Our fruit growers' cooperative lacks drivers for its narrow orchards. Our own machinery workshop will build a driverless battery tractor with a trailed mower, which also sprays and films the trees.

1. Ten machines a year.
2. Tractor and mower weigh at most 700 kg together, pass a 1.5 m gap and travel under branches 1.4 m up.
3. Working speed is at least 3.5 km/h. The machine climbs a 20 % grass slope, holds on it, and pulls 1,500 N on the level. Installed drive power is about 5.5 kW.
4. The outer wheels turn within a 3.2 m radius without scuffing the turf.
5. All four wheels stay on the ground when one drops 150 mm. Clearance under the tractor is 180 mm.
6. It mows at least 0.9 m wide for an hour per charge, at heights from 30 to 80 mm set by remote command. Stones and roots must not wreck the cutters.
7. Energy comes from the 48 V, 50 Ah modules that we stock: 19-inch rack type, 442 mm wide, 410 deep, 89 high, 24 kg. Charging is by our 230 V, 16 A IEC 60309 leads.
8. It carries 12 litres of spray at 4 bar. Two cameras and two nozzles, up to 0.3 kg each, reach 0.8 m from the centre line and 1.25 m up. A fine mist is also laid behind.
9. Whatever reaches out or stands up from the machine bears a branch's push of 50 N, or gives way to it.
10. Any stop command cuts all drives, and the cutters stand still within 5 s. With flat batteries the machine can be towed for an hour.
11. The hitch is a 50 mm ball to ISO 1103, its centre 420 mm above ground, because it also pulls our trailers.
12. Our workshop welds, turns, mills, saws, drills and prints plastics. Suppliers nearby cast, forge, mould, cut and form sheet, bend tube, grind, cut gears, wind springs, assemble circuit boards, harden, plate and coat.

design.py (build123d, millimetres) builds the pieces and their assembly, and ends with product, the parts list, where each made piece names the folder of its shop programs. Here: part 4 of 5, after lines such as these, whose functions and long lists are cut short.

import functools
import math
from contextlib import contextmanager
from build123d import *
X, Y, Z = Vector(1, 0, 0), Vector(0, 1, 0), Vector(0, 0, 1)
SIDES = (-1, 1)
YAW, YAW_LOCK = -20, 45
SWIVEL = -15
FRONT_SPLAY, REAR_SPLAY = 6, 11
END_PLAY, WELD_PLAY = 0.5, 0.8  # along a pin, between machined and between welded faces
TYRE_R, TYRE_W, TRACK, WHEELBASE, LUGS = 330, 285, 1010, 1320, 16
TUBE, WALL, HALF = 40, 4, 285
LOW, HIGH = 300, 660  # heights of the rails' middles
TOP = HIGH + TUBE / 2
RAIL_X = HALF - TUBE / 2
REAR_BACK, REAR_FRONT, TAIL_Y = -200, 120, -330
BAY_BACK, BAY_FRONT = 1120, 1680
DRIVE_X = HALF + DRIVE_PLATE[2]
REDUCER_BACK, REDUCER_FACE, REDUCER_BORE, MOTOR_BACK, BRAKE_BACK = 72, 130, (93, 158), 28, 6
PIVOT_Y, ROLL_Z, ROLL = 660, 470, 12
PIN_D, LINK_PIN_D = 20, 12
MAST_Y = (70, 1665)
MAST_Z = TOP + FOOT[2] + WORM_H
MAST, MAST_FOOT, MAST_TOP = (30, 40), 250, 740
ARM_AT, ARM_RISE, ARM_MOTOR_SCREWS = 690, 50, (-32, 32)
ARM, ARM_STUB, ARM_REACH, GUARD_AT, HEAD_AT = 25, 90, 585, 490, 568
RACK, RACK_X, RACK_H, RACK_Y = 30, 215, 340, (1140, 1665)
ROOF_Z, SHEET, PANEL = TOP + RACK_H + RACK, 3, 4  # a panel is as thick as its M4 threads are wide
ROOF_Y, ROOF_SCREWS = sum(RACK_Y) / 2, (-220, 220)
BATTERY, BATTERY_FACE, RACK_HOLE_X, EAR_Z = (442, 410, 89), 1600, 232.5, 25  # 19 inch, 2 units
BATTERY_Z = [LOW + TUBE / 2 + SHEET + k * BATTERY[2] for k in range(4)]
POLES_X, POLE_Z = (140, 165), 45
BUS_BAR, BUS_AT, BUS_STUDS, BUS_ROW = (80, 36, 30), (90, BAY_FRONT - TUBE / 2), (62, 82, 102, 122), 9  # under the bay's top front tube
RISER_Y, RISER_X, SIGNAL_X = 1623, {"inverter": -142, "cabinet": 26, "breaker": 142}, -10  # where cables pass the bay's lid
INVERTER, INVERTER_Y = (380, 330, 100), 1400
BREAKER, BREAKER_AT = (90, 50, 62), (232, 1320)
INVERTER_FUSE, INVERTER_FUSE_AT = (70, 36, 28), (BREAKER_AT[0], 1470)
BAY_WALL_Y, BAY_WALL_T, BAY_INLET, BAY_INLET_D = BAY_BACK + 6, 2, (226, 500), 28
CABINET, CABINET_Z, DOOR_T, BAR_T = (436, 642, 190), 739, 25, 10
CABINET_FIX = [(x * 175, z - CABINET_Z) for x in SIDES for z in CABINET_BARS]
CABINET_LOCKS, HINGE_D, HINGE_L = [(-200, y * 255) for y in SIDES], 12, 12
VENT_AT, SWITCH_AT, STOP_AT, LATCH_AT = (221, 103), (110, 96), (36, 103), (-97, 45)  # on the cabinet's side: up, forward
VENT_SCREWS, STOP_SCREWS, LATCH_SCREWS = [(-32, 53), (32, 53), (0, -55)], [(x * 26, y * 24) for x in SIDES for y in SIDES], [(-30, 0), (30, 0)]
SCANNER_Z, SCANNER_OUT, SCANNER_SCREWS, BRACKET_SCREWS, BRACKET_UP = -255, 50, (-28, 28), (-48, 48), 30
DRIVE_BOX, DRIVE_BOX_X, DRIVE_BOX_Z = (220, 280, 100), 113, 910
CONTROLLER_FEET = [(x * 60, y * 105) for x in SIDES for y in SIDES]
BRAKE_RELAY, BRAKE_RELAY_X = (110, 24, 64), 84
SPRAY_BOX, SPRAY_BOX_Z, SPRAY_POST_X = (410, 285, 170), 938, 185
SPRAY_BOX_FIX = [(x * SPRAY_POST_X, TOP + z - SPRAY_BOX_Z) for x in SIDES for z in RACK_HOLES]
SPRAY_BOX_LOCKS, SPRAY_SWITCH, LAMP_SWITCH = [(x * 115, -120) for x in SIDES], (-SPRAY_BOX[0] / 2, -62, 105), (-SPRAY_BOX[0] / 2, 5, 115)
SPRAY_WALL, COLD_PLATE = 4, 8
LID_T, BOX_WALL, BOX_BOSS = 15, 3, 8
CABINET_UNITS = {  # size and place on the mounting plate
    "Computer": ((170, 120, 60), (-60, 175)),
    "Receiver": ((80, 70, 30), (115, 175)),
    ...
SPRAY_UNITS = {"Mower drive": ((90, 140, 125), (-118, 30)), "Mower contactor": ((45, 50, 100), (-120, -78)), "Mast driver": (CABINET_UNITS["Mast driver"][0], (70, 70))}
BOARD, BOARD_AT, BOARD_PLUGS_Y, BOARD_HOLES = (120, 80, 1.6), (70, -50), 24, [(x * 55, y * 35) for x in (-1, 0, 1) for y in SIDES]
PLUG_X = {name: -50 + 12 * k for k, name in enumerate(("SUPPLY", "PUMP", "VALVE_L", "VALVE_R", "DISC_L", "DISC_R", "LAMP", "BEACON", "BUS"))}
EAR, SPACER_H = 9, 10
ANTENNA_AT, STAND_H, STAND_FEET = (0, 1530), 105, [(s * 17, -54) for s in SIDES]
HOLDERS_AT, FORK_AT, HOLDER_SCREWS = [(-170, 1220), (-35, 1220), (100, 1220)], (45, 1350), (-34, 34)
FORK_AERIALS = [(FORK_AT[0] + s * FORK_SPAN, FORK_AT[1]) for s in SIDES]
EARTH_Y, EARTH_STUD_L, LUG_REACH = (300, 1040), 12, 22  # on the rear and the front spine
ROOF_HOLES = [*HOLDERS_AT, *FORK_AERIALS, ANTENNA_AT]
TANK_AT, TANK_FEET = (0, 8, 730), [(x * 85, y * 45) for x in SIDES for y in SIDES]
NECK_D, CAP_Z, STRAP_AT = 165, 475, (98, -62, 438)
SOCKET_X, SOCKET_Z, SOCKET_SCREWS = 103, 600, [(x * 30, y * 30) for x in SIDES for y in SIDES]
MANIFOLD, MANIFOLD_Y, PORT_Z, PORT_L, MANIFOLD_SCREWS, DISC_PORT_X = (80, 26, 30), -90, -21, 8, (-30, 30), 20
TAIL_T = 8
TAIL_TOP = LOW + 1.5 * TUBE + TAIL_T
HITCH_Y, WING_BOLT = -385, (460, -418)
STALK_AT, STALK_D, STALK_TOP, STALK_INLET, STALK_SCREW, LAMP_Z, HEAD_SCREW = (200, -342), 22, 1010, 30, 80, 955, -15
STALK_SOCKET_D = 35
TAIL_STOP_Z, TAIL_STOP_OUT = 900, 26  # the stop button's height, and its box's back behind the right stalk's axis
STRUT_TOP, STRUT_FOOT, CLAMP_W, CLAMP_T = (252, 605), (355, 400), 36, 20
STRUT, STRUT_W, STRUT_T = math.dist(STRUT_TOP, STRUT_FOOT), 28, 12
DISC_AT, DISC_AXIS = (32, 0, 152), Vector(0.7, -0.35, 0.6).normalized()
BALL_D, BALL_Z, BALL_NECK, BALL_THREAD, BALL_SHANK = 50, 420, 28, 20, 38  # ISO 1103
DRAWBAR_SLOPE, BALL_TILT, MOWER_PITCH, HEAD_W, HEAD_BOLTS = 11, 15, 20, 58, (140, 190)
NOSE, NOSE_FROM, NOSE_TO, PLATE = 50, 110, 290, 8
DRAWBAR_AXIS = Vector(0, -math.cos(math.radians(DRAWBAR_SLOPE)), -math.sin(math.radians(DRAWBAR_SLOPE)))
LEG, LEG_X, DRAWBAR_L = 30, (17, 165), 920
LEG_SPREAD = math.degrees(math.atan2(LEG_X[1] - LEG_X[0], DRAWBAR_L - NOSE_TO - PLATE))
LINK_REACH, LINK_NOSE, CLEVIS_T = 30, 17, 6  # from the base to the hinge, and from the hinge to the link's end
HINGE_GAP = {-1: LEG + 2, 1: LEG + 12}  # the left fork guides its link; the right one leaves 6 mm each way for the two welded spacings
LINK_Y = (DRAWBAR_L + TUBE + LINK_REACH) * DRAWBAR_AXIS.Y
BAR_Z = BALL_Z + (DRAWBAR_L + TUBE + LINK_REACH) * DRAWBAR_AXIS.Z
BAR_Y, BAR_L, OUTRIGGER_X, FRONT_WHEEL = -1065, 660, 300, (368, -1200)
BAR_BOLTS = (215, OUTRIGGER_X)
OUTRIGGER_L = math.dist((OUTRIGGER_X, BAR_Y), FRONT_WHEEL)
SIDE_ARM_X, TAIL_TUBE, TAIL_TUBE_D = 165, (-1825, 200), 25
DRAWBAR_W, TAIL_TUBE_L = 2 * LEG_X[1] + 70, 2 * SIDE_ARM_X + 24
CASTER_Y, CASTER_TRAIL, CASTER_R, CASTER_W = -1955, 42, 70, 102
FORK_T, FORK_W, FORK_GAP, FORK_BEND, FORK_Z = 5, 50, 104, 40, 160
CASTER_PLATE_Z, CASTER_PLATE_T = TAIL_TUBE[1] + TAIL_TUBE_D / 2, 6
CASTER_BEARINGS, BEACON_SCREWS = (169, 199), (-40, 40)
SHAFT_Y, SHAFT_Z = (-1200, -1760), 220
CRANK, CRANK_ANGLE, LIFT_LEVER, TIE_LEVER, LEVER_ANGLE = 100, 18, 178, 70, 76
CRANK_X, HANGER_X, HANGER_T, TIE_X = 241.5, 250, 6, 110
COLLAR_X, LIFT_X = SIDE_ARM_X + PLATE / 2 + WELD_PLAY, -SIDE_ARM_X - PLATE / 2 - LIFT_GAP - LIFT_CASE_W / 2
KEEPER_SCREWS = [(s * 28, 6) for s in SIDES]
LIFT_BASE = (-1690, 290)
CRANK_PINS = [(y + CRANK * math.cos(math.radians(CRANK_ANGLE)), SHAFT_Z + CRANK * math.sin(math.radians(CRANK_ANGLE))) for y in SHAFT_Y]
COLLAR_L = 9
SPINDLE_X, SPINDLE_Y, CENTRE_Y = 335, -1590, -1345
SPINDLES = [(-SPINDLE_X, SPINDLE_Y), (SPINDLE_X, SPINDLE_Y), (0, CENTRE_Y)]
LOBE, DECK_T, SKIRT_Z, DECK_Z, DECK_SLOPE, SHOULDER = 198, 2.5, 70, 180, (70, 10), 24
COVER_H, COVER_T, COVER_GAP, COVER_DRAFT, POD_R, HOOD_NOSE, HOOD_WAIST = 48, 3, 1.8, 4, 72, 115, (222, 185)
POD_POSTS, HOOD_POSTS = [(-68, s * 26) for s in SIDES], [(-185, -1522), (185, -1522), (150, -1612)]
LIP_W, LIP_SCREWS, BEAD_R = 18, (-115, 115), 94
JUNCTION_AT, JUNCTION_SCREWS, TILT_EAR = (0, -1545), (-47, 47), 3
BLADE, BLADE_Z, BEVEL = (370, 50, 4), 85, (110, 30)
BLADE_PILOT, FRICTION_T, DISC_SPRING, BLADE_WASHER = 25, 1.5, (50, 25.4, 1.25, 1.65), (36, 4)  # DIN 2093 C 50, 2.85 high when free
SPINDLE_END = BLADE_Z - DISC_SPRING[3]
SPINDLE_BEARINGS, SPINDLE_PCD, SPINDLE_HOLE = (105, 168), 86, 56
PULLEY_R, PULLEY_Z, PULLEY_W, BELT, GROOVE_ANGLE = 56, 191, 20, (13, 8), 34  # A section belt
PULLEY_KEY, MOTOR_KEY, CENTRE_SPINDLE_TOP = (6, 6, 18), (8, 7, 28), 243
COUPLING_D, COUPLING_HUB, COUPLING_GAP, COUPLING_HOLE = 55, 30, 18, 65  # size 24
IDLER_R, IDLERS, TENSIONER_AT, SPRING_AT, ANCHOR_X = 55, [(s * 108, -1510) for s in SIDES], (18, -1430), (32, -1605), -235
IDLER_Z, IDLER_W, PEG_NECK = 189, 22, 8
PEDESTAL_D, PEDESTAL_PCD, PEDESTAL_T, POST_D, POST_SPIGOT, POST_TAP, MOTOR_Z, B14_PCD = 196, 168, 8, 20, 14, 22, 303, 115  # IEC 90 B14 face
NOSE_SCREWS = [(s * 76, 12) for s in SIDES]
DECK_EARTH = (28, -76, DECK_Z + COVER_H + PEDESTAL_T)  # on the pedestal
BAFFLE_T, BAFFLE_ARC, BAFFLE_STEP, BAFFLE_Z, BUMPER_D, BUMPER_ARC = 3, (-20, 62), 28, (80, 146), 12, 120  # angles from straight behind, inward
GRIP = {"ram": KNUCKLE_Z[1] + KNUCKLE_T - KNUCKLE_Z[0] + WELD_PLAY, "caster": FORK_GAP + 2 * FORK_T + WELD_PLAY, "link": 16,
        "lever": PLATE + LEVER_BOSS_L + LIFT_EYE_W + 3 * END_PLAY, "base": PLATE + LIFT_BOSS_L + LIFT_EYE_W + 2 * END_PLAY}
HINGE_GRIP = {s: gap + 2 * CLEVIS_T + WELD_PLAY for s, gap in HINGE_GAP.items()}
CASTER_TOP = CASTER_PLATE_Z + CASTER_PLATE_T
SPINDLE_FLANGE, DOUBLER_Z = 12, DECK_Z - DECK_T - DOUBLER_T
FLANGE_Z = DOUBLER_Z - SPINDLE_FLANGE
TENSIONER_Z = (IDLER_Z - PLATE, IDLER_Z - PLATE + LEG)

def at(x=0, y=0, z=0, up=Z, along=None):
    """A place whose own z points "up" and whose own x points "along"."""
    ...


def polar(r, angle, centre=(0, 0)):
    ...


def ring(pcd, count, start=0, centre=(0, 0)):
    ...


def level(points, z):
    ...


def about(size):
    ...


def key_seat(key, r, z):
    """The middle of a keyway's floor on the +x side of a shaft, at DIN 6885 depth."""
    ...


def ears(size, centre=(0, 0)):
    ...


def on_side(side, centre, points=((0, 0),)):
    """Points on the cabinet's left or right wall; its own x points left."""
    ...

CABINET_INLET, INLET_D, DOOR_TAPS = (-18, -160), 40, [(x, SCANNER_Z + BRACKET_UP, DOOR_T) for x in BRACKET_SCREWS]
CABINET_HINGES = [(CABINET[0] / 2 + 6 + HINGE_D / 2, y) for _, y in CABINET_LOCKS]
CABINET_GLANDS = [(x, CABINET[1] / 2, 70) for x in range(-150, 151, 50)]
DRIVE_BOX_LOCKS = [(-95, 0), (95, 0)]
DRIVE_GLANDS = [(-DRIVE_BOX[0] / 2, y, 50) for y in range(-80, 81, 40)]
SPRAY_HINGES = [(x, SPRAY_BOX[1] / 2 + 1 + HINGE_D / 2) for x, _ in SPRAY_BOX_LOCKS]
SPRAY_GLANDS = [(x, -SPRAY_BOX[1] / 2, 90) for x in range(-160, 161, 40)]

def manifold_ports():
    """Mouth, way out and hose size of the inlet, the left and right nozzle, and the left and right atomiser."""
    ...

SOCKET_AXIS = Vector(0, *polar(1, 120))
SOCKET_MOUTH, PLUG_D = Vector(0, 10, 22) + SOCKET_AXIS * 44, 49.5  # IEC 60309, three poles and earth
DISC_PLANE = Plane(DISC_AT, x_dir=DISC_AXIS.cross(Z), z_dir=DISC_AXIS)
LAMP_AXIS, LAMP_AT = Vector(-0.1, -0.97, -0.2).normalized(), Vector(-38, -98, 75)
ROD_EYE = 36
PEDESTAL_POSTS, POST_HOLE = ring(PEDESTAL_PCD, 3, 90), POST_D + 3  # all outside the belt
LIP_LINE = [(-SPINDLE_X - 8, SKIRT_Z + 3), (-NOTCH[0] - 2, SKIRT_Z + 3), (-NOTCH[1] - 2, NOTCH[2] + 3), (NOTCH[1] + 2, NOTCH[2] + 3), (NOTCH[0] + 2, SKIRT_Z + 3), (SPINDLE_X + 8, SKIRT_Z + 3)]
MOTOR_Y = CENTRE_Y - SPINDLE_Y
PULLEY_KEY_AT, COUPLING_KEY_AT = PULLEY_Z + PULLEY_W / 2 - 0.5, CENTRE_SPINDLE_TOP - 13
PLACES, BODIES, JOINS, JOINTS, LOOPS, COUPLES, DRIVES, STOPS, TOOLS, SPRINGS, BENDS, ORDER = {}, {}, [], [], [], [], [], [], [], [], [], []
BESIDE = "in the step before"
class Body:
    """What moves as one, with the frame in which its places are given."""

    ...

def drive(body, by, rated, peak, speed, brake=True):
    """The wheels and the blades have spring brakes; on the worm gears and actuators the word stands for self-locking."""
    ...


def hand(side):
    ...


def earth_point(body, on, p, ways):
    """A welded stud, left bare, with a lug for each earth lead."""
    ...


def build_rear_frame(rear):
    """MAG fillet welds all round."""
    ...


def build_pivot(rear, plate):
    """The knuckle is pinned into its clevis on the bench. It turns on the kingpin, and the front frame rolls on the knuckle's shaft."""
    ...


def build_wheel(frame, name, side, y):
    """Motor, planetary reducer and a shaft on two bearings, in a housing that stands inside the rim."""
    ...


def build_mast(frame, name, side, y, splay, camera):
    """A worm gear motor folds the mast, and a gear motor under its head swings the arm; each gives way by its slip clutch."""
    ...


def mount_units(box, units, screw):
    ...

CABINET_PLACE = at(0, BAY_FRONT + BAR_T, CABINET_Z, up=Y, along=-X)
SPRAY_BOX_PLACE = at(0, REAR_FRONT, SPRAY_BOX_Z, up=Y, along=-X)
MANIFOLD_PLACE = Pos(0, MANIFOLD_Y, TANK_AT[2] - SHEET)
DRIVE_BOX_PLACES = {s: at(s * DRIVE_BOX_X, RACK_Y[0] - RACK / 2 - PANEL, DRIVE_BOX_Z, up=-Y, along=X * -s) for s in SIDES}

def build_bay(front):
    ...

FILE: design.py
def build_rack(front):
    roof = ROOF_Z + PANEL
    front.put("Roof", at(0, ROOF_Y, ROOF_Z), Z)
    front.screws(4, 8, [(s * RACK_X, ROOF_Y + y, roof) for s in SIDES for y in ROOF_SCREWS], Z)
    front.put("Grommet", [at(*p, roof) for p in ROOF_HOLES], Z, 20)
    for centre, whip in zip(HOLDERS_AT, (None, "Short aerial", "Long aerial")):
        holder = front.put("Aerial holder", at(*centre, roof), Z)
        if whip:
            front.put(whip, at(*centre, roof + 34), Z, 40, glue=holder)  # set in silicone
    fork = front.put("Aerial fork", at(*FORK_AT, roof), Z)
    front.put("Short aerial", [at(*p, roof + 100) for p in FORK_AERIALS], Z, 40, glue=fork)
    front.screws(4, 12, [(x, y + d, roof + 8) for x, y in [*HOLDERS_AT, FORK_AT] for d in HOLDER_SCREWS], Z)
    stand = front.within(at(*ANTENNA_AT, roof))
    stand.put("Antenna stand", way=Z)
    stand.screws(4, 8, level(STAND_FEET, PANEL), Z)
    stand.put("Antenna base", Pos(0, 0, STAND_H), Z)
    stand.put("Antenna", Pos(0, 0, STAND_H), BESIDE)
    stand.nuts(12, [(0, 0, STAND_H - PANEL)], -Z)
    for place in DRIVE_BOX_PLACES.values():
        box = front.within(place)
        box.put("Drive box", way=Z)
        relay = box.within(at(BRAKE_RELAY_X, 0, BOX_WALL, along=-Y))
        relay.put("Brake relay", way=[Z * 2, Y * -40, Z * 120])
        relay.screws(4, 12, level(ears(BRAKE_RELAY), 3), Z, reach=100)
        box.put("Wheel controller", Pos(0, 0, BOX_WALL), Z, 120)
        box.screws(4, 12, level(CONTROLLER_FEET, BOX_WALL + 4), Z)  # set in sealant, like all screws through a box's wall
        box.put("Drive box lid", Pos(0, 0, DRIVE_BOX[2]), Z, 30)
        box.screws(5, 16, level(DRIVE_BOX_LOCKS, DRIVE_BOX[2] + 8), Z)


def build_cabinet(front):
    box = front.within(CABINET_PLACE)
    case = box.put("Cabinet", way=Z)
    box.put("Cabinet plate", Pos(0, 0, BOX_BOSS), Z, 200)
    box.screws(8, 20, level(CABINET_FIX, BOX_BOSS + PANEL), Z)
    box.put("Cable bush", Pos(CABINET_INLET), Z, 200)
    mount_units(box, CABINET_UNITS, 8)
    wall = lambda s, centre: box.within(at(*on_side(s, centre)[0], up=X * -s, along=Z * s))
    for s in SIDES:
        wall(s, VENT_AT).put("Vent", way=Z, travel=30)
        wall(s, VENT_AT).screws(4, 16, level(VENT_SCREWS, 8), Z)
        wall(s, STOP_AT).put("Stop box", way=Z, travel=20)
        wall(s, STOP_AT).put("Stop button", way=BESIDE)
        wall(s, STOP_AT).screws(4, 16, level(STOP_SCREWS, 8), Z)
    wall(1, SWITCH_AT).put("Selector", way=Z, travel=40)
    wall(1, LATCH_AT).put("Latch", way=Z, travel=20)
    wall(1, LATCH_AT).screws(4, 16, level(LATCH_SCREWS, 8), Z)
    door = box.put("Cabinet door", Pos(0, 0, CABINET[2]), Z, 40)
    box.hinge_pins(level(CABINET_HINGES, CABINET[2]), Y, [case, door])
    box.screws(6, 20, level(CABINET_LOCKS, CABINET[2] + 8), Z)
    bracket = box.within(Pos(0, SCANNER_Z, CABINET[2] + DOOR_T))
    bracket.put("Scanner bracket", way=Z, travel=30)
    bracket.screws(4, 16, [(x, BRACKET_UP, 8) for x in BRACKET_SCREWS], Z)
    bracket.put("Scanner", at(0, 5, SCANNER_OUT, up=Y), Z, 90)
    bracket.screws(3, 10, [(x, 0, SCANNER_OUT) for x in SCANNER_SCREWS], -Y)


def build_sprayer(rear):
    box = rear.within(SPRAY_BOX_PLACE)
    case = box.put("Sprayer box", way=Z)
    box.put("Sprayer plate", Pos(0, 0, SPRAY_WALL), Z, 180)
    box.screws(4, 16, level(SPRAY_BOX_FIX, SPRAY_WALL + COLD_PLATE), Z, reach=170)
    mount_units(box, SPRAY_UNITS, 10)
    board = box.within(Pos(*BOARD_AT, BOX_BOSS + PANEL))
    board.put("Board spacer", [Pos(*p) for p in BOARD_HOLES], Z, 180)
    board.put("Output board", Pos(0, 0, SPACER_H), Z, 160)
    board.screws(3, 6, level(BOARD_HOLES, SPACER_H + BOARD[2]), Z, reach=160)
    box.put("Selector", at(*SPRAY_SWITCH, up=-X), -X, 40)
    box.put("Rocker switch", at(*LAMP_SWITCH, up=-X), -X, 40)
    cover = box.put("Sprayer lid", Pos(0, 0, SPRAY_BOX[2]), Z, 30)
    box.hinge_pins(level(SPRAY_HINGES, SPRAY_BOX[2]), X, [case, cover])
    box.screws(5, 20, level(SPRAY_BOX_LOCKS, SPRAY_BOX[2] + 8), Z, reach=15)
    manifold = rear.within(MANIFOLD_PLACE)
    manifold.put("Manifold", way=-Z, travel=40)
    manifold.screws(4, 12, [(x, 0, SHEET) for x in MANIFOLD_SCREWS], Z)
    tank = rear.within(Pos(TANK_AT))
    tank.put("Tank", way=Z)
    tank.put("Pump", way=BESIDE)
    tank.put("Pump latch", way=BESIDE)
    tank.put("Strap clip", [Pos(s * STRAP_AT[0], *STRAP_AT[1:]) for s in SIDES], BESIDE)
    tank.put("Tank cap", Pos(0, 0, CAP_Z), BESIDE)  # it unscrews for filling
    tank.screws(6, 16, level(TANK_FEET, -SHEET), -Z)
    for s in SIDES:
        socket = rear.within(at(s * SOCKET_X, REAR_BACK - 4, SOCKET_Z, up=-Y))
        socket.put("Socket base", way=Z, travel=30)
        outlet = socket.put("Socket" if s > 0 else "Charging inlet", way=Z, travel=30)
        socket.screws(4, 20, level(SOCKET_SCREWS, 14), Z, reach=70)
    socket.put("Plug", at(*SOCKET_MOUTH, up=SOCKET_AXIS), SOCKET_AXIS, 35, press=outlet)  # its pins and the lid's catch hold it
    rear.screws(8, 20, [(s * WING_BOLT[0], WING_BOLT[1], TAIL_TOP) for s in SIDES], Z, "Bolt")
    rear.nuts(8, [(s * WING_BOLT[0], WING_BOLT[1], TAIL_TOP - TAIL_T) for s in SIDES], -Z)
    for s in SIDES:
        stalk = rear.within(Pos(s * STALK_AT[0], STALK_AT[1]))
        stalk.put("Stalk", Pos(0, 0, TAIL_TOP), Z, 120)
        stalk.screws(6, 8, [(0, -STALK_D / 2 - 8, TAIL_TOP + STALK_SCREW)], -Y, "Set screw")
        stalk.put("Stalk clamp", at(0, 0, STRUT_TOP[1] - CLAMP_T / 2, along=X * s), Z, 450)
        ends = [Vector(s * x, STALK_AT[1] - CLAMP_W / 2, z) for x, z in (STRUT_FOOT, STRUT_TOP)]
        line = (ends[1] - ends[0]).normalized()
        rear.put("Strut", at(*ends[0], up=-Y, along=line), -Y, 30)
        rear.screws(8, 20, [p - Y * STRUT_T for p in ends], -Y)
        stalk.screws(6, 12, [(-s * (STALK_D / 2 + 12), 0, STRUT_TOP[1])], X * -s, "Set screw")
        if s < 0:
            lamp = stalk.within(Pos(0, 0, LAMP_Z))
            housing = lamp.put("Tail lamp", way=Z)
            lamp.put("Tail lens", at(*LAMP_AT, up=LAMP_AXIS, along=LAMP_AXIS.cross(Z)), BESIDE, glue=housing)
            lamp.screws(5, 6, [(STALK_D / 2 + 6, 0, 0)], X, "Set screw")
        else:
            stalk.put("Stop bracket", Pos(0, 0, TAIL_STOP_Z), Z, 150)
            stalk.screws(6, 8, [(STALK_D / 2 + 8, 0, TAIL_STOP_Z + d) for d in about(40)], X, "Set screw")
            stop = stalk.within(at(0, -TAIL_STOP_OUT, TAIL_STOP_Z, up=-Y))
            stop.put("Stop box", way=Z, travel=20)
            stop.put("Stop button", way=BESIDE)
            stop.screws(4, 16, level(STOP_SCREWS, 8), Z)
        head = stalk.within(at(0, 0, STALK_TOP, along=X * s))
        disc = head.joint(f"{hand(s)} disc", DISC_AT, DISC_AXIS, DISC_PLANE.location)
        drive(disc, [head.put("Spray head", way=Z, travel=40), disc.put("Spray disc", way=BESIDE)], 0.02, 0.05, 12000, brake=False)
        head.screws(5, 6, [(-STALK_D / 2 - 6, 0, HEAD_SCREW)], -X, "Set screw")


def build_spindle(deck, name, centre, angle):
    """The blade turns on a pilot, pressed by a disc spring against a friction washer."""
    seat, middle = deck.within(Pos(centre)), name == "centre"
    shaft = seat.joint(f"{name} blade", (0, 0, DECK_Z), -Z, Rot(0, 0, angle))
    with seat.group(f"{name} spindle", -Z, 160):
        housing = seat.put("Centre housing" if middle else "Spindle housing")
        rings = seat.bearing_pair(shaft, "6204", SPINDLE_BEARINGS, housing, "Spindle spacer")
        shaft.put("Centre spindle" if middle else "Side spindle", way=-Z, travel=150, press=rings)
        if middle:
            seat.put("Pedestal post", [Pos(p) for p in PEDESTAL_POSTS], Z, 30)
            seat.put("Post bolt", [at(*p, FLANGE_Z, up=-Z) for p in PEDESTAL_POSTS], -Z, 21)
    seat.screws(8, 20 if middle else 12, level(ring(SPINDLE_PCD, 4, 45), DECK_Z), Z, "Bolt")
    shaft.put("Spindle collar", Pos(0, 0, PULLEY_Z - COLLAR_L), Z, 70)
    shaft.put("Pulley key", Pos(key_seat(PULLEY_KEY, 10, PULLEY_KEY_AT)), X, 10)
    pulley = shaft.put("Pulley", Pos(0, 0, PULLEY_Z), Z, 60)
    shaft.circlip(20, (0, 0, PULLEY_Z + PULLEY_W), Z)
    washer_z = SPINDLE_END - BLADE_WASHER[1]
    for piece, z in (("Friction washer", BLADE_Z + BLADE[2]), ("Blade", BLADE_Z), ("Disc spring", SPINDLE_END), ("Blade washer", washer_z)):
        shaft.put(piece, Pos(0, 0, z), -Z, 40)
    shaft.put("Blade bolt", at(0, 0, washer_z, up=-Z), -Z, 25)
    return shaft, pulley


def build_mower_drive(centre, shaft):
    """Motor and pedestal drop as one onto three posts, whose spigots stand in the spindle's own housing: it comes back in line after each change of belt."""
    top, gap = DECK_Z + COVER_H, CENTRE_SPINDLE_TOP
    shaft.put("Pulley key", Pos(key_seat(PULLEY_KEY, 10, COUPLING_KEY_AT)), X, 10)
    shaft.put("Coupling", Pos(0, 0, gap), Z, 40)
    shaft.screws(6, 12, [(0, 10 + 12, gap - COUPLING_HUB / 2)], Y, "Set screw", reach=10)
    shaft.put("Coupling spider", Pos(0, 0, gap), Z, 30)
    with centre.group("mower drive", Z, 70):
        motor = [centre.put("Mower motor", Pos(0, 0, MOTOR_Z)), shaft.put("Mower rotor", Pos(0, 0, MOTOR_Z), BESIDE)]
        centre.put("Mower brake", Pos(0, 0, MOTOR_Z), BESIDE)
        centre.put("Fan cowl", Pos(0, 0, MOTOR_Z), BESIDE)
        shaft.put("Motor coupling", at(0, 0, gap + COUPLING_GAP, up=-Z, along=-X), -Z, 50)
        shaft.screws(6, 12, [(0, 12 + 12, gap + COUPLING_GAP + COUPLING_HUB / 2)], Y, "Set screw", reach=10)
        with centre.group("pedestal", -Z, 80):
            base = centre.put("Pedestal base", Pos(0, 0, top))
            earth_point(centre, base, DECK_EARTH, [-Y])
            stand = centre.put("Pedestal tube", Pos(0, 0, top + PEDESTAL_T), Z, weld=base)
            centre.put("Motor plate", Pos(0, 0, MOTOR_Z), Z, weld=stand)
        centre.tucked_screws(8, 20, level(ring(B14_PCD, 4), MOTOR_Z - 10), -Z)
        centre.put("Hood nose", Pos(0, -MOTOR_Y, DECK_Z), -Z, 30)
        centre.screws(5, 12, level(NOSE_SCREWS, top - COVER_T), -Z)
    centre.put("Post bolt", [Pos(*p, top + PEDESTAL_T) for p in PEDESTAL_POSTS], Z, 21)
    drive(shaft, motor, 5.7, 8.6, 22200)  # the peak is the frequency inverter's 150 %; with its current off, the brake stops the blades in under 3 s


def build_deck(deck):
    """The motor turns the centre spindle clockwise, and one belt the two outer ones, with the sprung idler on its slack run."""
    shell = deck.put("Deck shell")
    doubler = deck.put("Deck doubler", Pos(0, 0, DOUBLER_Z), -Z, 120, weld=shell)
    deck.put("Deck lip", Pos(0, SPINDLE_Y - LOBE), -Y, weld=shell)
    for s, (x, y) in zip(SIDES, SPINDLES):
        deck.put(f"{hand(s).title()} baffle", Pos(x, y), -Z, 120, weld=shell)
        deck.put("Bumper", Pos(x, y, SKIRT_Z + DECK_T + BUMPER_D / 2) * Rot(0, 0, -90 + s * 80 - BUMPER_ARC / 2), Z, 120, weld=shell)
    deck.put("Hanger", [at(s * HANGER_X - HANGER_T / 2, up=X) for s in SIDES], Z, weld=shell)
    posts = HOOD_POSTS + [(s * (SPINDLE_X + x), SPINDLE_Y + y) for s in SIDES for x, y in POD_POSTS]
    deck.put("Cover post", [Pos(*p, DECK_Z) for p in posts], Z, weld=shell)
    deck.put("Idler boss", Pos(*IDLERS[0], DECK_Z), Z, weld=shell)
    deck.put("Tensioner pin", Pos(TENSIONER_AT), Z, weld=[shell, doubler])
    deck.put("Spring peg", Pos(ANCHOR_X, SPRING_AT[1], DECK_Z), Z, weld=shell)
    lip_screws = [(x, SPINDLE_Y - LOBE - LIP_W / 2) for x in LIP_SCREWS]
    deck.screws(5, 12, level(lip_screws, LIP_LINE[2][1] - SHEET / 2), -Z)
    deck.nuts(5, level(lip_screws, LIP_LINE[2][1] + SHEET / 2), Z)
    spindles = [build_spindle(deck, *place) for place in zip(("left", "right", "centre"), SPINDLES, (60, 20, 0))]
    pulleys = [(shaft.name, pulley) for shaft, pulley in spindles]
    arm = deck.joint("tensioner", (*TENSIONER_AT, IDLER_Z), Z, range=[-14, 3], holds_by="load")  # it takes up 45 mm of belt, which holds it against its spring
    with deck.group("tensioner", Z, 40):
        plate = arm.put("Tensioner arm", Pos(*TENSIONER_AT, TENSIONER_Z[0]))
        boss = arm.put("Tensioner boss", Pos(*TENSIONER_AT, TENSIONER_Z[0]), Z, 20, weld=plate)
        arm.put("Spring peg", Pos(*SPRING_AT, TENSIONER_Z[0]), Z, 20, weld=plate)
        arm.put("Link bush", Pos(*TENSIONER_AT, TENSIONER_Z[0]), Z, 40, press=boss)
    deck.circlip(LINK_PIN_D, (*TENSIONER_AT, TENSIONER_Z[1] + 0.3), Z)
    for body, name, centre in zip((deck, arm), ("fixed idler", "sprung idler"), IDLERS):
        wheel = body.joint(name, (*centre, IDLER_Z), Z)
        body.put("Idler hub", Pos(*centre, IDLER_Z), Z, 40)
        pulleys.append((name, wheel.put("Idler", Pos(*centre, IDLER_Z), BESIDE)))
        body.screws(8, 30, [(*centre, IDLER_Z + IDLER_W)], Z, "Bolt")
    belt = deck.put("Belt", Pos(0, 0, PULLEY_Z + PULLEY_W / 2), "wound")
    driver = pulleys.pop(2)
    COUPLES.extend({"follows": name, "drive": driver[0], "between": [copy, driver[1]], "belt": belt, "crossed": "idler" in name} for name, copy in pulleys)
    BENDS.append([belt, pulleys[-1][1]])
    hooks = [(x, SPRING_AT[1], DECK_Z + 20.5) for x in (ANCHOR_X + PEG_NECK / 2, SPRING_AT[0] - PEG_NECK / 2)]
    SPRINGS.append({"copy": deck.put("Belt spring", at(*hooks[0], up=X), Z, 40), "from": [deck.name, deck.point(hooks[0])], "to": [arm.name, deck.point(hooks[1])]})
    build_mower_drive(deck.within(Pos(0, CENTRE_Y)), spindles[2][0])
    top = DECK_Z + COVER_H
    with deck.group("belt hood", [Z * COVER_H, Y * -350]):
        deck.put("Belt hood", Pos(0, SPINDLE_Y, DECK_Z))
        deck.put("Junction box", Pos(*JUNCTION_AT, top), Z, 30)
        deck.screws(4, 16, [(x, JUNCTION_AT[1], top + 4) for x in JUNCTION_SCREWS], Z)
        deck.put("Tilt switch", Pos(*JUNCTION_AT, top - COVER_T), -Z, 30)
        deck.nuts(4, [(x, JUNCTION_AT[1], top - COVER_T - TILT_EAR) for x in JUNCTION_SCREWS], -Z)
    for s in SIDES:
        deck.put("Belt pod", at(s * SPINDLE_X, SPINDLE_Y, DECK_Z, along=X * s), Z, 60)
    deck.screws(5, 12, level(posts, top), Z)


def build_rocker(rocker, y, lifts):
    """A shaft with its cranks and levers, welded and coated by itself."""
    lever_at = lambda x, angle: at(x - PLATE / 2, y, SHAFT_Z, up=X, along=Vector(0, *polar(1, angle)))
    with rocker.group(rocker.name, -Z, 240):
        shaft = rocker.put("Rock shaft", at(-CRANK_X - PLATE / 2, y, SHAFT_Z, up=X))
        rocker.put("Tie lever", lever_at(TIE_X, LEVER_ANGLE), X, 160, weld=shaft)
        for s in SIDES:
            if lifts and s < 0:
                arm = rocker.put("Lift lever", lever_at(-COLLAR_X - PLATE / 2, LEVER_ANGLE), -X, weld=shaft)
                rocker.put("Lever boss", at(-COLLAR_X - PLATE, *lift_eye(), up=-X), -X, 20, weld=arm)
            else:
                rocker.put("Collar", at(s * COLLAR_X, y, SHAFT_Z, up=X * s), X * s, weld=shaft)
            rocker.put("Crank", lever_at(s * CRANK_X, CRANK_ANGLE), X * s, 30, weld=shaft)


def build_fork_wheel(fork, name):
    axle = Vector(0, -CASTER_TRAIL, CASTER_R)
    wheel = fork.joint(name, axle, -X)
    wheel.put("Caster hub", at(*axle, up=X), -Z)
    tyre = wheel.put("Caster tyre", at(*axle, up=X), BESIDE)
    fork.pin("Caster axle", PIN_D, GRIP["caster"], axle + X * (FORK_GAP / 2 + FORK_T), -X)
    return [wheel.name, tyre]


def build_caster(seat, boss):
    caster = seat.joint("tail caster swivel", (0, 0, FORK_Z), Z, Rot(0, 0, SWIVEL))
    rings = [seat.bearing(caster, "6204", CASTER_BEARINGS[1], -Z, boss)]
    seat.put("Caster spacer", way=-Z, travel=40)
    caster.put("Stem spacer", way=-Z, travel=40)
    rings.append(seat.bearing(caster, "6204", CASTER_BEARINGS[0], -Z, boss))
    with caster.group("tail caster", -Z, 60):
        fork = caster.put("Caster fork")
        caster.put("Caster stem", way=Z, travel=20, weld=fork, press=rings)
        wheel = build_fork_wheel(caster, "tail caster wheel")
    caster.circlip(20, (0, 0, CASTER_BEARINGS[1] + 14), Z)
    return wheel


def build_carrier(carrier, rockers):
    """Two arched arms carry the rock shafts. The forks of the front wheels are fixed, so that the mower tracks, and only the tail wheel swivels."""
    beam = carrier.put("Front bar", at(-BAR_L / 2, BAR_Y, BAR_Z, up=X))
    links = carrier.put("Drawbar link", [at(s * LEG_X[1], LINK_Y, BAR_Z, up=-Y) for s in SIDES], Y, weld=beam)
    arms = carrier.put("Side arm", [at(s * SIDE_ARM_X - PLATE / 2, up=X) for s in SIDES], -Y, 60, weld=beam)
    carrier.put("Lift boss", at(-SIDE_ARM_X - PLATE / 2, *LIFT_BASE, up=-X), -X, 20, weld=arms[0])
    forks, under = {}, BAR_Z - LEG / 2 - PLATE
    for s in SIDES:
        centre = Pos(s * FRONT_WHEEL[0], FRONT_WHEEL[1])
        arm = carrier.within(centre * Rot(0, 0, s * math.degrees(math.asin((FRONT_WHEEL[0] - OUTRIGGER_X) / OUTRIGGER_L))))
        rigger = arm.put("Outrigger", Pos(0, 0, under), -Z, weld=beam)
        post = arm.put("Wheel post", way=Z, weld=rigger)
        arm.put("Outrigger rib", at(-PLATE / 2, 0, under, up=X), -Z, 60, weld=[rigger, post])
        forks[f"{hand(s)} mower wheel"] = carrier.within(centre)
        carrier.put("Caster fork", centre, -Z, weld=post)
    tail = carrier.put("Tail tube", at(-TAIL_TUBE_L / 2, *TAIL_TUBE, up=X), X, 380, weld=arms)
    seat = carrier.within(Pos(0, CASTER_Y))
    with seat.group("caster bracket", -Y, 60):  # welded and bored by itself; its seam to the tube lies 100 mm from the boss
        plate = seat.put("Caster plate", Pos(0, 0, CASTER_PLATE_Z), weld=tail)
        boss = seat.put("Caster boss", way=Z, weld=plate)
        seat.put("Caster rib", at(-CASTER_PLATE_T / 2, 0, CASTER_PLATE_Z, up=X), X, 60, weld=[plate, boss])
    carrier.screws(8, 40, [(s * x, BAR_Y, BAR_Z + LEG / 2) for s in SIDES for x in BAR_BOLTS], Z, "Bolt")
    carrier.nuts(8, [(s * BAR_BOLTS[0], BAR_Y, BAR_Z - LEG / 2) for s in SIDES], -Z)
    for s, link in zip(SIDES, links):
        carrier.put("Link bush", at(s * LEG_X[1] - LEG / 2, LINK_Y, BAR_Z, up=X), X * s, 40, press=link)
        carrier.plug(tail, (s * TAIL_TUBE_L / 2, *TAIL_TUBE), X * s, "Round")
    for rocker, y in zip(rockers, SHAFT_Y):
        build_rocker(rocker, y, lifts=rocker is rockers[0])
        for s in SIDES:
            saddle = carrier.within(at(s * (SIDE_ARM_X - PLATE / 2), y, SHAFT_Z, up=X * -s, along=Y * -s))
            saddle.put("Keeper", way=-Y, travel=40)
            saddle.screws(6, 16, level(KEEPER_SCREWS, PLATE), Z)
    wheels = [*(build_fork_wheel(fork, name) for name, fork in forks.items()), build_caster(seat, boss)]
    beacon = seat.put("Beacon base", Pos(0, 0, CASTER_TOP), Z)
    seat.put("Beacon dome", Pos(0, 0, CASTER_TOP), BESIDE, glue=beacon)
    seat.screws(4, 10, [(x, 0, CASTER_TOP + 4) for x in BEACON_SCREWS], Z)
    return wheels


LIFT_RANGE = (-35, 3)  # of the cranks: 25 to 90 mm of cut


def lift_eye(turned_by=0):
    return polar(LIFT_LEVER, LEVER_ANGLE + turned_by, (SHAFT_Y[0], SHAFT_Z))


def lift_length(turned_by=0):
    return math.dist(LIFT_BASE, lift_eye(turned_by))


def build_drawbar(rear, drawbar):
    """A trailer's coupling head in front, and two forks behind, in which the mower pitches."""
    bar = drawbar.within(at(0, 0, BALL_Z, up=DRAWBAR_AXIS))
    nose = bar.put("Drawbar nose")
    plate = bar.put("Nose plate", Pos(0, 0, NOSE_TO), Z, weld=nose)
    sin, cos = polar(1, LEG_SPREAD)[::-1]
    legs = [bar.put("Drawbar leg", at(s * LEG_X[0], 0, NOSE_TO + PLATE, up=Vector(s * sin, 0, cos), along=Vector(s * cos, 0, -sin)), Z, weld=plate) for s in SIDES]
    base = bar.put("Drawbar base", at(-DRAWBAR_W / 2, 0, DRAWBAR_L + TUBE / 2, up=X), Z, weld=legs)
    for s in SIDES:
        bar.put("Drawbar lug", [at(s * LEG_X[1] + k * HINGE_GAP[s] / 2, 0, DRAWBAR_L + TUBE + LINK_REACH, up=X * k, along=Z) for k in SIDES], Z, weld=base)
        bar.plug(base, (s * DRAWBAR_W / 2, 0, DRAWBAR_L + TUBE / 2), X * s)
    bar.put("Coupling head", way=Y, travel=60)
    rear.put("Hitch ball", Pos(0, HITCH_Y, BALL_Z), BESIDE)
    bar.screws(12, 80, [(HEAD_W / 2, 0, z) for z in HEAD_BOLTS], X, "Bolt")
    bar.nuts(12, [(-HEAD_W / 2, 0, z) for z in HEAD_BOLTS], -X)

def build_mower(rear):
    """The deck hangs level on four cranks; the actuator turns the front shaft, and the tie rod the rear one."""
    drawbar = rear.joint("hitch", (0, HITCH_Y, BALL_Z), Z, Pos(0, HITCH_Y) * Rot(0, 0, YAW), "ball", holds_by="load",
                         range={"tilt": [-BALL_TILT, BALL_TILT], "lean": [-BALL_TILT, BALL_TILT], "turn": [-YAW_LOCK - YAW, YAW_LOCK - YAW]})  # free: the ground sets it
    carrier = drawbar.joint("mower pitch", (0, LINK_Y, BAR_Z), -X, range=[-MOWER_PITCH, MOWER_PITCH], holds_by="load")  # likewise: the mower stands on its own three wheels
    rockers = [carrier.joint(name, (0, y, SHAFT_Z), X, range=list(LIFT_RANGE)) for name, y in zip(("front rocker", "rear rocker"), SHAFT_Y)]
    deck = rockers[0].joint("deck", (0, *CRANK_PINS[0]), -X, range=list(LIFT_RANGE))
    deck.loop(rockers[1], (0, *CRANK_PINS[1]), X, type="slot", along=deck.way(Y))
    with carrier.group("mower", Z, 50):
        build_deck(deck)
        with carrier.group("carrier", Z, 400):
            casters = build_carrier(carrier, rockers)
        with drawbar.group("drawbar", Y, 60):
            build_drawbar(rear, drawbar)
        for s, piece in zip(SIDES, ("Drawbar pin", "Long drawbar pin")):
            drawbar.pin(piece, LINK_PIN_D, HINGE_GRIP[s], (s * (LEG_X[1] + HINGE_GAP[s] / 2 + CLEVIS_T), LINK_Y, BAR_Z), X * -s)
        for rocker, pin in zip(rockers, CRANK_PINS):
            for s in SIDES:
                rocker.pin("Link pin", LINK_PIN_D, GRIP["link"], (s * (HANGER_X + HANGER_T / 2), *pin), X * -s)
        eyes, x = [polar(TIE_LEVER, LEVER_ANGLE, (y, SHAFT_Z)) for y in SHAFT_Y], TIE_X + PLATE / 2 + 1
        tie = rockers[0].joint("tie rod", (x, *eyes[0]), -X, range=list(LIFT_RANGE))
        tie.loop(rockers[1], (x, *eyes[1]), X)
        with tie.group("tie rod", Z, 80):
            rod = tie.put("Tie rod", at(x + HANGER_T / 2, eyes[0][0] - ROD_EYE, eyes[0][1], up=-Y))
            for eye, way in zip(eyes, (Y, -Y)):
                tie.put("Rod eye", at(x, *eye, up=X, along=-way), way, 30, weld=rod)
        for rocker, eye in zip(rockers, eyes):
            rocker.pin("Link pin", LINK_PIN_D, GRIP["link"], (x + HANGER_T + END_PLAY, *eye), -X)
        base, tip = Vector(LIFT_X, *LIFT_BASE), Vector(LIFT_X, *lift_eye())
        line = (tip - base).normalized()
        case = carrier.joint("lift swing", base, X, at(*base, up=line, along=X.cross(line)), range=[-8, 1])
        rod = case.joint("deck lift", (0, 0, 0), Z, kind="slide", range=[round(lift_length(a) - lift_length(), 1) for a in LIFT_RANGE[::-1]])
        rod.loop(rockers[0], (0, 0, lift_length()), Y)
        drive(rod, [case.put("Lift case", way=X), rod.put("Lift rod", Pos(0, 0, lift_length()), BESIDE)], 1500, 1800, 14)
        carrier.pin("Base pin", LINK_PIN_D, GRIP["base"], (PLATE / 2 - SIDE_ARM_X, *LIFT_BASE), -X)
        rockers[0].pin("Lever pin", LINK_PIN_D, GRIP["lever"], (-COLLAR_X, *lift_eye()), -X)
    rear.put("Nut M20", at(0, HITCH_Y, TAIL_TOP - TAIL_T, up=-Z), -Z, 40)
    return drawbar, carrier, deck, case, casters


def build():
    rear = Body("rear frame")
    ram, front = build_pivot(rear, build_rear_frame(rear))
    build_bay(front)
    wheels = [build_wheel(frame, f"{end} {hand(s)}", s, y) for frame, end, y in ((rear, "rear", 0), (front, "front", WHEELBASE)) for s in SIDES]
    build_rack(front)
    build_cabinet(front)
    build_sprayer(rear)
    masts = {(end, s): build_mast(frame, f"{end} {hand(s)}", s, y, splay, end == "front")
             for frame, end, y, splay in zip((rear, front), ("rear", "front"), MAST_Y, (REAR_SPLAY, FRONT_SPLAY)) for s in SIDES}
    *mower, casters = build_mower(rear)
    return wheels + casters, lay_cables(rear, ram, front, masts, mower)


# Cables: each is given by the corners of its run, and every corner is rounded as widely as its legs allow.
# They are tied to the tubes every 300 mm; the ties are not drawn

CABLES = []
LOOM, WHITE, LEAD, PLUS, HOSE, EARTH = "#c9cdd4 plastic", "#e9e9e6 plastic", "black rubber", "#b5201f rubber", "#2f86d6 plastic", "#8fae2b plastic"


def cable(d, finish, *run):
    """A body in the run carries the corners after it; the bend before a new body is the one that flexes."""
    corners = []
    for item in run:
        if isinstance(item, Body):
            body = item
        else:
            corners.append((body.name, Vector(body.point(item))))
    legs = [b - a for (_, a), (_, b) in zip(corners, corners[1:])]
    need = [0, *(math.tan(math.radians(a.get_angle(b)) / 2) + 1e-6 for a, b in zip(legs, legs[1:])), 0]
    through = [(*corners[0], legs[0])]
    for k in range(1, len(legs)):
        cut = need[k] * min(legs[j].length / (need[j] + need[j + 1]) for j in (k - 1, k))
        through += [(corners[k][0], corners[k][1] - legs[k - 1].normalized() * cut, legs[k - 1]), (corners[k + 1][0], corners[k][1] + legs[k].normalized() * cut, legs[k])]
    through.append((*corners[-1], legs[-1]))
    through = [stop for stop, before in zip(through, [None] + through) if before is None or (stop[1] - before[1]).length > 0.5]
    CABLES.append({"d": d, "finish": finish, "through": [[name, [round(c, 1) for c in p], [round(c, 3) for c in way.normalized()]] for name, p, way in through]})


WIRE_Z = 165  # wires cross a box at this height over its floor
MAIN, BRANCH, MODULE_LEAD, WHEEL_FEED = 14, 12, 10, 18  # over the sheath: 50 mm2, 35 mm2, 25 mm2, and 2 x 16 mm2 with the bus
FUSE_X = {"plus": -60, "converter": -40, "right": -18, "bus": -2, "left": 14, "minus": 40, "control": 60}  # terminals
RELAY_X = {name: 6.5 * (k - 7) for k, name in enumerate(("right drives", "supply", "contactor", "second contactor", "reset", "right", "radio", "mains", "watchdog", "tow", "mower", "tilt", "buffer", "left", "left drives"))}


def terminal(units, name, x=0, height=WIRE_Z, bend=45):
    """From a unit's terminal strip out toward the door."""
    (_, h, d), (cx, cy) = units[name]
    return [(cx + x, cy - h / 2 + 3, z) for z in (BOX_BOSS + PANEL + d - 10, height - bend, height)]


def wire_cabinet(box):
    """Cables between units have both poles; the computer's buses join the looms at the fuses' terminals."""
    pin = functools.partial(terminal, CABINET_UNITS)
    for d, finish, source, load in (
        (MAIN, PLUS, ("Contactor", 34), ("Second contactor", -34)),
        (MAIN, PLUS, ("Second contactor", 34), ("Fuse block", FUSE_X["plus"])),
        (4, PLUS, ("Contactor", -14), ("Control converter", -30)),
        (4, LEAD, ("Fuse block", FUSE_X["control"]), ("Control converter", 32)),
        (5, LEAD, ("Control converter", -15), ("Computer", -70)),
        (4, LEAD, ("Control converter", 15), ("Safety relay", RELAY_X["supply"])),
        (10, LEAD, ("Fuse block", FUSE_X["converter"]), ("Converter", 68)),
        (12, LEAD, ("Converter", 30), ("Blade fuses", -36)),
        (8, LEAD, ("Blade fuses", 20), ("Steering driver", -35)),
        (7, LEAD, ("Blade fuses", 36), ("Mast driver", -38)),
        (4, WHITE, ("Computer", 0), ("Blade fuses", 2)),
        (4, WHITE, ("Computer", 40), ("Fuse block", FUSE_X["bus"])),
        (5, LEAD, ("Safety relay", RELAY_X["contactor"]), ("Contactor", 0)),  # coil and mirror contact
        (5, LEAD, ("Safety relay", RELAY_X["second contactor"]), ("Second contactor", 0)),
        (4, LEAD, ("Control converter", 24), ("Buffer battery", 20)),
        (4, LEAD, ("Buffer battery", -30), ("Tow switch", 12)),
        (4, LEAD, ("Tow switch", 0), ("Safety relay", RELAY_X["buffer"])),
        (4, WHITE, ("Tow switch", -12), ("Safety relay", RELAY_X["tow"])),
        (4, LEAD, ("Safety relay", RELAY_X["radio"]), ("Stop receiver", 15)),
        (4, WHITE, ("Safety relay", RELAY_X["watchdog"]), ("Computer", 60)),
        (4, WHITE, ("Computer", 70), ("Receiver", -30)),
        (4, WHITE, ("Computer", 50), ("Steering driver", -20)),
        (4, WHITE, ("Steering driver", -5), ("Mast driver", -28)),
    ):
        cable(d, finish, box, *pin(*source), *pin(*load)[::-1])
    for s in SIDES:
        stop = Vector(on_side(s, STOP_AT)[0])
        cable(4, LEAD, box, stop, stop + X * (s * 40), (-s * 150, -10, 170), *pin("Safety relay", RELAY_X[hand(s)], 170)[::-1])
    switch = Vector(on_side(1, SWITCH_AT)[0])
    cable(4, LEAD, box, switch + X * 24, switch + X * 70, *pin("Control converter", 0)[::-1])
    cable(4, LEAD, box, switch + X * 24 + Z * 6, switch + X * 60 + Z * 6, (-100, -10, 175), *pin("Safety relay", RELAY_X["reset"], 175)[::-1])
    outlet = Vector(0, SCANNER_Z + 20, CABINET[2] + DOOR_T)
    cable(4, LEAD, box, (0, SCANNER_Z + 14, outlet.Z + 12), outlet + Z * 6, outlet - Z * 35, *pin("Computer", -30, 180)[::-1])


def out_of_cabinet(box, gland, source, shift=(0, 0)):
    """From a terminal up through a gland in the roof, counted from the right."""
    x, y, z = Vector(CABINET_GLANDS[gland]) + Vector(shift[0], 0, shift[1])
    if source[0] == "Stop receiver":
        return [box, *terminal(CABINET_UNITS, *source, z, 15), (x, 280, z), (x, y + 22, z), (x, y + 90, z)]
    return [box, *terminal(CABINET_UNITS, *source), (x, 205, WIRE_Z), (x, 266, z), (x, y + 22, z), (x, y + 90, z)]


def board_plug(name, height):
    return [(BOARD_AT[0] + PLUG_X[name], BOARD_AT[1] + BOARD_PLUGS_Y, z) for z in (BOX_BOSS + PANEL + SPACER_H + BOARD[2] + 7, height)]


def out_of_sprayer_box(box, gland, source, shift=(0, 0), drop=68, high=None):
    """From a unit or the board down through a gland in the floor, counted from the right."""
    x, y, z = Vector(SPRAY_GLANDS[gland]) + Vector(shift[0], 0, shift[1])
    if source in SPRAY_UNITS:
        (_, h, _), (_, middle) = SPRAY_UNITS[source]
        inside = [(x, middle - h / 2, z)]
    elif high:
        inside = [*terminal(SPRAY_UNITS, *source, high)[::2], (x - 60, -60, high), (x, -60, z + 15), (x, -110, z)]
    elif isinstance(source, tuple):
        inside = [*terminal(SPRAY_UNITS, *source, z + 20)[::2], (x, -80, z)]
    else:
        inside = [*board_plug(source, z), (x, -90, z)]
    return [box, *inside, (x, y + 5, z), (x, y - 22, z), (x, y - 22 - drop, z)]


def wire_batteries(front, box):
    """Each module has its own pair of leads to the bus bars. The inverter hangs on the battery's side of the contactors, so that its charger can't feed the drives past them."""
    pole_x, pole_y, (bus_x, bus_y), under = POLES_X[1], BATTERY_FACE + 15, BUS_AT, HIGH - TUBE / 2 - BUS_BAR[2]
    inverter_y, inlet_z, (*lower, top) = INVERTER_Y + INVERTER[1] / 2, CABINET_Z + CABINET_INLET[1], [z + POLE_Z for z in BATTERY_Z]
    inlet = lambda x: [(x - CABINET_INLET[0], RISER_Y, inlet_z), box, (CABINET_INLET[0] - x, CABINET_INLET[1], WIRE_Z)]
    stud = lambda s, row, low: [(s * BUS_STUDS[0], bus_y + row * BUS_ROW, z) for z in (under, low)]
    riser = lambda name, *zs: [(RISER_X[name], RISER_Y, z) for z in zs]
    for s, finish in zip(SIDES, (LEAD, PLUS)):
        for x, z in zip(BUS_STUDS[1:], lower):
            cable(MODULE_LEAD, finish, front, (s * pole_x, pole_y, z), (s * x, bus_y + BUS_ROW, z), (s * x, bus_y + BUS_ROW, under))
        cable(MODULE_LEAD, finish, front, (s * pole_x, pole_y, top), (s * pole_x, bus_y, under + 9), (s * (bus_x + BUS_BAR[0] / 2), bus_y, under + 9))
    x, end, (fuse_back, fuse_front) = BREAKER_AT[0], BREAKER_AT[1] + BREAKER[0] / 2, (INVERTER_FUSE_AT[1] + d for d in about(INVERTER_FUSE[0]))
    cable(MAIN, PLUS, front, *stud(1, -1, 565), *riser("breaker", 565, TOP + PANEL, 732), (x - 14, 1585, 728), (x - 14, end, 722))
    cable(MAIN, PLUS, front, (x + 4, end, 738), (x + 4, RISER_Y + 8, 744), *riser("cabinet", 744, TOP + PANEL, inlet_z + 60), *inlet(7.5), *terminal(CABINET_UNITS, "Contactor", -34)[::-1])
    cable(MAIN, LEAD, front, *stud(-1, 1, 480), (-7.5 - CABINET_INLET[0], RISER_Y, 480), *inlet(-7.5), *terminal(CABINET_UNITS, "Fuse block", FUSE_X["minus"])[::-1])
    cable(BRANCH, PLUS, front, (x, end, 698), (x, fuse_back, 698))
    cable(BRANCH, PLUS, front, (x, fuse_front, 698), (x, 1603, 698), (70, 1603, 698), (70, inverter_y, 698))
    cable(BRANCH, LEAD, front, *stud(-1, -1, 565), *riser("inverter", 565, 745), (RISER_X["inverter"], inverter_y, 745))
    cable(4, WHITE, front, (SIGNAL_X, inverter_y, 710), (SIGNAL_X, RISER_Y, 710), (SIGNAL_X, RISER_Y, TOP), (SIGNAL_X, RISER_Y, inlet_z + 16), (-CABINET_INLET[0], bus_y + 10, inlet_z + 11), box,
          (CABINET_INLET[0], CABINET_INLET[1] + 11, 150), *terminal(CABINET_UNITS, "Safety relay", RELAY_X["mains"], 150, 20)[::-1])


def wire_aerials(front, box):
    roof, gap, under = ROOF_Z + PANEL, BAY_FRONT + BAR_T / 2, ROOF_Z - 24
    feet = [(*ANTENNA_AT, roof + STAND_H - 20), *level(HOLDERS_AT[1:], roof + 10), *level(FORK_AERIALS, roof + 76)]
    for k, (foot, shift) in enumerate(zip(feet, ring(9, len(feet)))):
        lane = 10 * k - 20
        source = ("Stop receiver", -15) if foot[:2] == HOLDERS_AT[2] else ("Receiver", 10 * k - 15)
        cable(4, WHITE, *out_of_cabinet(box, 3, source, shift), front, (lane, gap, 1135), (lane, gap, roof), (lane, gap, under), (lane, 1620, under), (*foot[:2], under), (*foot[:2], ROOF_Z - 2), foot)


def over_roof(front, s, lane, lift=0):
    """Along the edge of the roof and down its rear corner; with lift, on top of other cables."""
    return [front, (s * (lane - 50), 1660, 1135 + lift), (s * lane, 1540, ROOF_Z + 14 + lift), (s * lane, 1260, ROOF_Z + 14 + lift), (s * (lane + 70), RACK_Y[0] - 50, ROOF_Z + 25)]


def across_pivot(front, rear, x, sag=545):
    """A slack loop beside the spine, from the front frame to the rear one."""
    return [front, (x, 870, 716), (x * 1.2, PIVOT_Y - 20, sag), rear, (x, 410, 716)]


def wire_wheels(rear, front, box):
    """Each drive box feeds the two wheels on its side: one cable from the controller for the phases, one from the brake relay for the brake and the encoder."""
    y, relay = RACK_Y[0] - RACK / 2 - PANEL - DRIVE_GLANDS[0][2], DRIVE_BOX_X - BRAKE_RELAY_X + BRAKE_RELAY[1] / 2
    for s in SIDES:
        gland = lambda z, beyond, dy=0: [(s * x, y + dy, DRIVE_BOX_Z + z) for x in (relay if abs(z) == 40 else DRIVE_BOX_X + 55, DRIVE_BOX_X + DRIVE_BOX[0] / 2 + 22, DRIVE_BOX_X + DRIVE_BOX[0] / 2 + 22 + beyond)]
        motor = lambda axle, angle: Vector(s * (DRIVE_X + MOTOR_BACK), *polar(55, angle, (axle, TYRE_R)))
        cable(WHEEL_FEED, WHITE, *out_of_cabinet(box, 3 - 2 * s, ("Fuse block", FUSE_X[hand(s)], WIRE_Z, 56)), *over_roof(front, s, 220)[:-1], (s * 307, y + 12, ROOF_Z + 56), *gland(80, 62)[::-1])
        cable(6, WHITE, *out_of_cabinet(box, 3 - 3 * s, ("Safety relay", RELAY_X[f"{hand(s)} drives"]), (-7, 0)), *over_roof(front, s, 218, 18)[:-1], (s * 258, y + 40, ROOF_Z + 62), (s * 258, y + 40, DRIVE_BOX_Z + 110), *gland(40, 60, 6)[::-1])
        for d, z, high, angle in ((7, 40, 6.2, 70), (12, 0, -3.8, 90)):
            end, (x, inlet) = motor(WHEELBASE, angle), BAY_INLET
            cable(d, WHITE, front, *gland(z, 36 + d, -1), (s * 285, y - 10, 620), (s * x, y - 20, inlet + high), (s * x, BAY_BACK + 30, inlet + high), (s * 233, 1195, 520 - 5 * d), (s * 233, end.Y, end.Z), end)
        for d, z, x, angle in ((10, -40, 48, 110), (14, -80, 66, 90)):
            end = motor(0, angle)
            cable(d, LOOM, front, *gland(z, 48), (s * 288, y - 25, 716), *across_pivot(front, rear, s * x), (s * x, 170, 730), (s * (x + 10), 165, 520), (s * 150, end.Y, end.Z), end)
        cable(8, WHITE, front, (s * relay, y, DRIVE_BOX_Z), (s * (DRIVE_BOX_X - 45), y, DRIVE_BOX_Z))  # safe stop, the relay's coil and both encoders


def wire_mast(frame, mast, arm, s, y, feeds, ends):
    """The worm gear's lead stays on the frame; those of the arm's motor and the head flex over the worm gear, and the head's also round the arm's hinge."""
    x = s * RAIL_X
    over = lambda dx: [frame, (x + s * dx, y + 35, MAST_Z + 92), (x + s * (dx + 25), y - 75, MAST_Z + 115), mast]
    cable(5, LEAD, *feeds[0], frame, (x - s * 8, y + 45, MAST_Z + 86), (x - s * 8, y - 175, MAST_Z + 86), (x, y - 175, MAST_Z + 36), (x, y - 133, MAST_Z + 36))
    cable(5, LEAD, *feeds[1], *over(0), (-s * 21, -190, 16), (-s * 21, 290 - ARM_AT, 14), (-s * 19, 160 - ARM_AT, 14), (-s * 20, 145 - ARM_AT, -39), (0, 128 - ARM_AT, -39), (0, 110 - ARM_AT, -39))
    for k, (feed, (d, finish, *end)) in enumerate(zip(feeds[2:], ends)):
        lane, beside, high = s * (9 * k - 5), s * (19 + 7 * k), 7 - 11 * k
        cable(d, finish, *feed, *over(10 + 9 * k), (lane, -190, 27), (lane, 150 - ARM_AT, 27), (beside, 50 - ARM_AT, 27), (beside, -MAST_TOP - 10, 27), (beside, -MAST_TOP - 10, 72),
              arm, (s * 7 * k, -10, 22), (s * 7 * k, 30, 20), (s * 19, 90, 20), (s * 17, 150, high), (s * 17, 420, high), *end)


def wire_masts(rear, front, masts, box, spray_box):
    spots = ring(7, 3)
    for s in SIDES:
        sources = [("Mast driver", 8 * k - 12 * s - 2) for k in range(2)] + [("Computer", 20 + 10 * s)]
        feeds = [[*out_of_cabinet(box, 3 - 3 * s, source, spots[k]), front, (s * (245 + 6 * k), 1712, 1110), (s * (245 + 6 * k), 1745, 820)] for k, source in enumerate(sources)]
        wire_mast(front, *masts["front", s], s, MAST_Y[1], feeds, [(4, LEAD, (s * 62, GUARD_AT, 25), (s * 62, HEAD_AT - 13, 30))])
        sources = [("Mast driver", 8 * k - 20 * s) for k in range(2)] + ["VALVE_L" if s < 0 else "VALVE_R"]
        feeds = [[*out_of_sprayer_box(spray_box, 5 - 3 * s, source, spots[k]), rear, (s * (235 + 8 * k), 190, 705), (s * (250 + 8 * k), 160, 822)] for k, source in enumerate(sources)]
        feeds.append([*from_port(rear, 1 + (s > 0), 150), (s * 212, TANK_AT[1], 702), (s * 222, 145, 705), (s * 255, 160, 830)])
        wire_mast(rear, *masts["rear", s], s, MAST_Y[0], feeds, [(4, LEAD, (s * 22, HEAD_AT - 14, 10)), (6, HOSE, (s * 22, HEAD_AT - 14, -4))])


def from_pump(rear, x, low):
    """Down through the foot of the tank and the tray."""
    return [rear, *[(x, TANK_AT[1], z) for z in (TANK_AT[2] + 62, low + 33, low)]]


def from_port(rear, port, straight):
    mouth, way, _ = manifold_ports()[port]
    return [rear, *[mouth + MANIFOLD_PLACE.position + way * d for d in (0, straight)]]


def wire_rear(rear, front, box, spray_box):
    for d, finish, plug in ((6, LEAD, "SUPPLY"), (4, WHITE, "BUS")):
        cable(d, finish, spray_box, *board_plug(plug, 110), *terminal(SPRAY_UNITS, "Mast driver", -36, 110)[::-1])
    cable(4, LEAD, spray_box, *board_plug("LAMP", 70), *board_plug("DISC_L", 70)[::-1])  # the lamp's cores join the left stalk's loom
    cable(4, WHITE, spray_box, *board_plug("BUS", WIRE_Z), *terminal(SPRAY_UNITS, "Mower drive", 30, WIRE_Z + 5)[::-2])
    switch = Vector(SPRAY_SWITCH) + X * 24
    cable(4, LEAD, spray_box, switch, switch + X * 14, switch + Vector(14, 0, 35), *board_plug("PUMP", switch.Z + 35)[::-1])
    switch = Vector(LAMP_SWITCH) + X * 24
    cable(4, LEAD, spray_box, switch, switch + X * 14, switch + Vector(14, 0, 40), *board_plug("LAMP", switch.Z + 40)[::-1])
    (_, h, _), (x, y) = SPRAY_UNITS["Mower contactor"]
    cable(12, LOOM, spray_box, (x, y + h / 2, 90), (x, SPRAY_UNITS["Mower drive"][1][1] - SPRAY_UNITS["Mower drive"][0][1] / 2, 90))
    pin = functools.partial(terminal, SPRAY_UNITS, height=WIRE_Z, bend=18)
    cable(4, LEAD, spray_box, *pin("Mower contactor", -10), *pin("Mower drive", 0)[::-1])  # the safe stop
    cable(4, LEAD, spray_box, *pin("Mower contactor", 2), *board_plug("DISC_R", 160)[::-1])  # the tail stop button's cores join the right stalk's loom
    cable(4, LEAD, spray_box, *pin("Mower drive", 15), *pin("Mast driver", 38)[::-1])  # the brake's cores join the mower's loom
    cable(8, LEAD, *out_of_cabinet(box, 2, ("Safety relay", RELAY_X["mower"]), (-5, 0)), *over_roof(front, 1, 248)[:-1], (280, 1150, ROOF_Z + 25), (280, 1095, 730), *across_pivot(front, rear, 118),
          *reverse(out_of_sprayer_box(spray_box, 5, ("Mower contactor", 14), (-4, 0), high=145)))
    inverter = Vector(60, INVERTER_Y - INVERTER[1] / 2, 722)
    cable(12, LOOM, *out_of_sprayer_box(spray_box, 1, "Mower contactor"), rear, (84, 410, 716), (100, PIVOT_Y - 20, 575), front, (84, 870, 716), (60, 1080, 722), inverter)
    cable(14, LOOM, *out_of_cabinet(box, 4, ("Blade fuses", -14), (-3, 0)), *over_roof(front, -1, 238)[:-1], (-268, 1150, ROOF_Z + 25), (-268, 1100, 716), *across_pivot(front, rear, -84), *reverse(out_of_sprayer_box(spray_box, 4, ("Mast driver", -36))))
    cable(5, LEAD, *out_of_sprayer_box(spray_box, 5, "PUMP", (5, 0), drop=72), rear, (-40, 160, 690), (-35, 150, 610), (7, TANK_AT[1], 610), *reverse(from_pump(rear, 7, 690)))
    _, mouth, _ = from_port(rear, 0, 0)
    cable(10, HOSE, *from_pump(rear, mouth.X, mouth.Z), mouth)
    socket = lambda s: [(s * SOCKET_X, y, SOCKET_Z) for y in (REAR_BACK + 90, REAR_BACK - 14)]
    cable(12, LOOM, *out_of_sprayer_box(spray_box, 0, "Mower drive"), rear, (125, 160, 690), (115, 150, 600), *socket(1))
    cable(11, LOOM, front, (-60, inverter.Y, inverter.Z), (-60, 1080, 722), *across_pivot(front, rear, -102), (-104, 165, 730), (-112, 150, 600), *socket(-1))
    behind, ahead, lug = *EARTH_Y, TOP + 3.5
    cable(6, EARTH, front, (0, inverter.Y, 702), (0, 1110, 702), (0, ahead + 50, lug + 1), (0, ahead + LUG_REACH, lug + 1))
    cable(6, EARTH, front, (0, ahead - LUG_REACH, lug), (0, ahead - 60, lug + 1), (0, 835, 706), (0, PIVOT_Y - 20, 590), rear, (0, 415, 706), (0, behind + 50, lug + 1), (0, behind + LUG_REACH, lug))
    for s in SIDES:
        x, y = s * STALK_AT[0], STALK_AT[1]
        inlet = Vector(x - s * STALK_SOCKET_D / 2, y, TAIL_TOP + STALK_INLET)
        cable(16, LOOM, *out_of_sprayer_box(spray_box, 5 - 2 * s, "DISC_L" if s < 0 else "DISC_R", drop=70), rear, (s * 215, 175, 702), (s * 215, -200, 725), (s * 40, -290, 650), (s * 50, y, inlet.Z), inlet)
        cable(5, LEAD, rear, inlet, (x + s * 4, y, inlet.Z), (x + s * 4, y, inlet.Z + 60), (x, y, STALK_TOP))
        cable(6, WHITE, *from_port(rear, 3 + (s > 0), 35), (s * 185, -152, 702), (s * 190, -215, 702), (x, y + 26, 720), (x, y + 26, STALK_TOP - 20), (x, y + 45, STALK_TOP + 50), (x, y + 22, STALK_TOP + 70))
    lamp = Vector(-STALK_AT[0], STALK_AT[1], LAMP_Z) + LAMP_AT - LAMP_AXIS * 44
    cable(4, LEAD, rear, (-STALK_AT[0] - 12, STALK_AT[1] - 18, STALK_TOP + 75), lamp - LAMP_AXIS * 18, lamp)
    x, y = STALK_AT[0], STALK_AT[1] - TAIL_STOP_OUT - 12
    cable(4, LEAD, rear, (x, STALK_AT[1] - 21, STALK_TOP + 75), (x, y, STALK_TOP + 50), (x, y, TAIL_STOP_Z + 32))  # to the tail's stop button
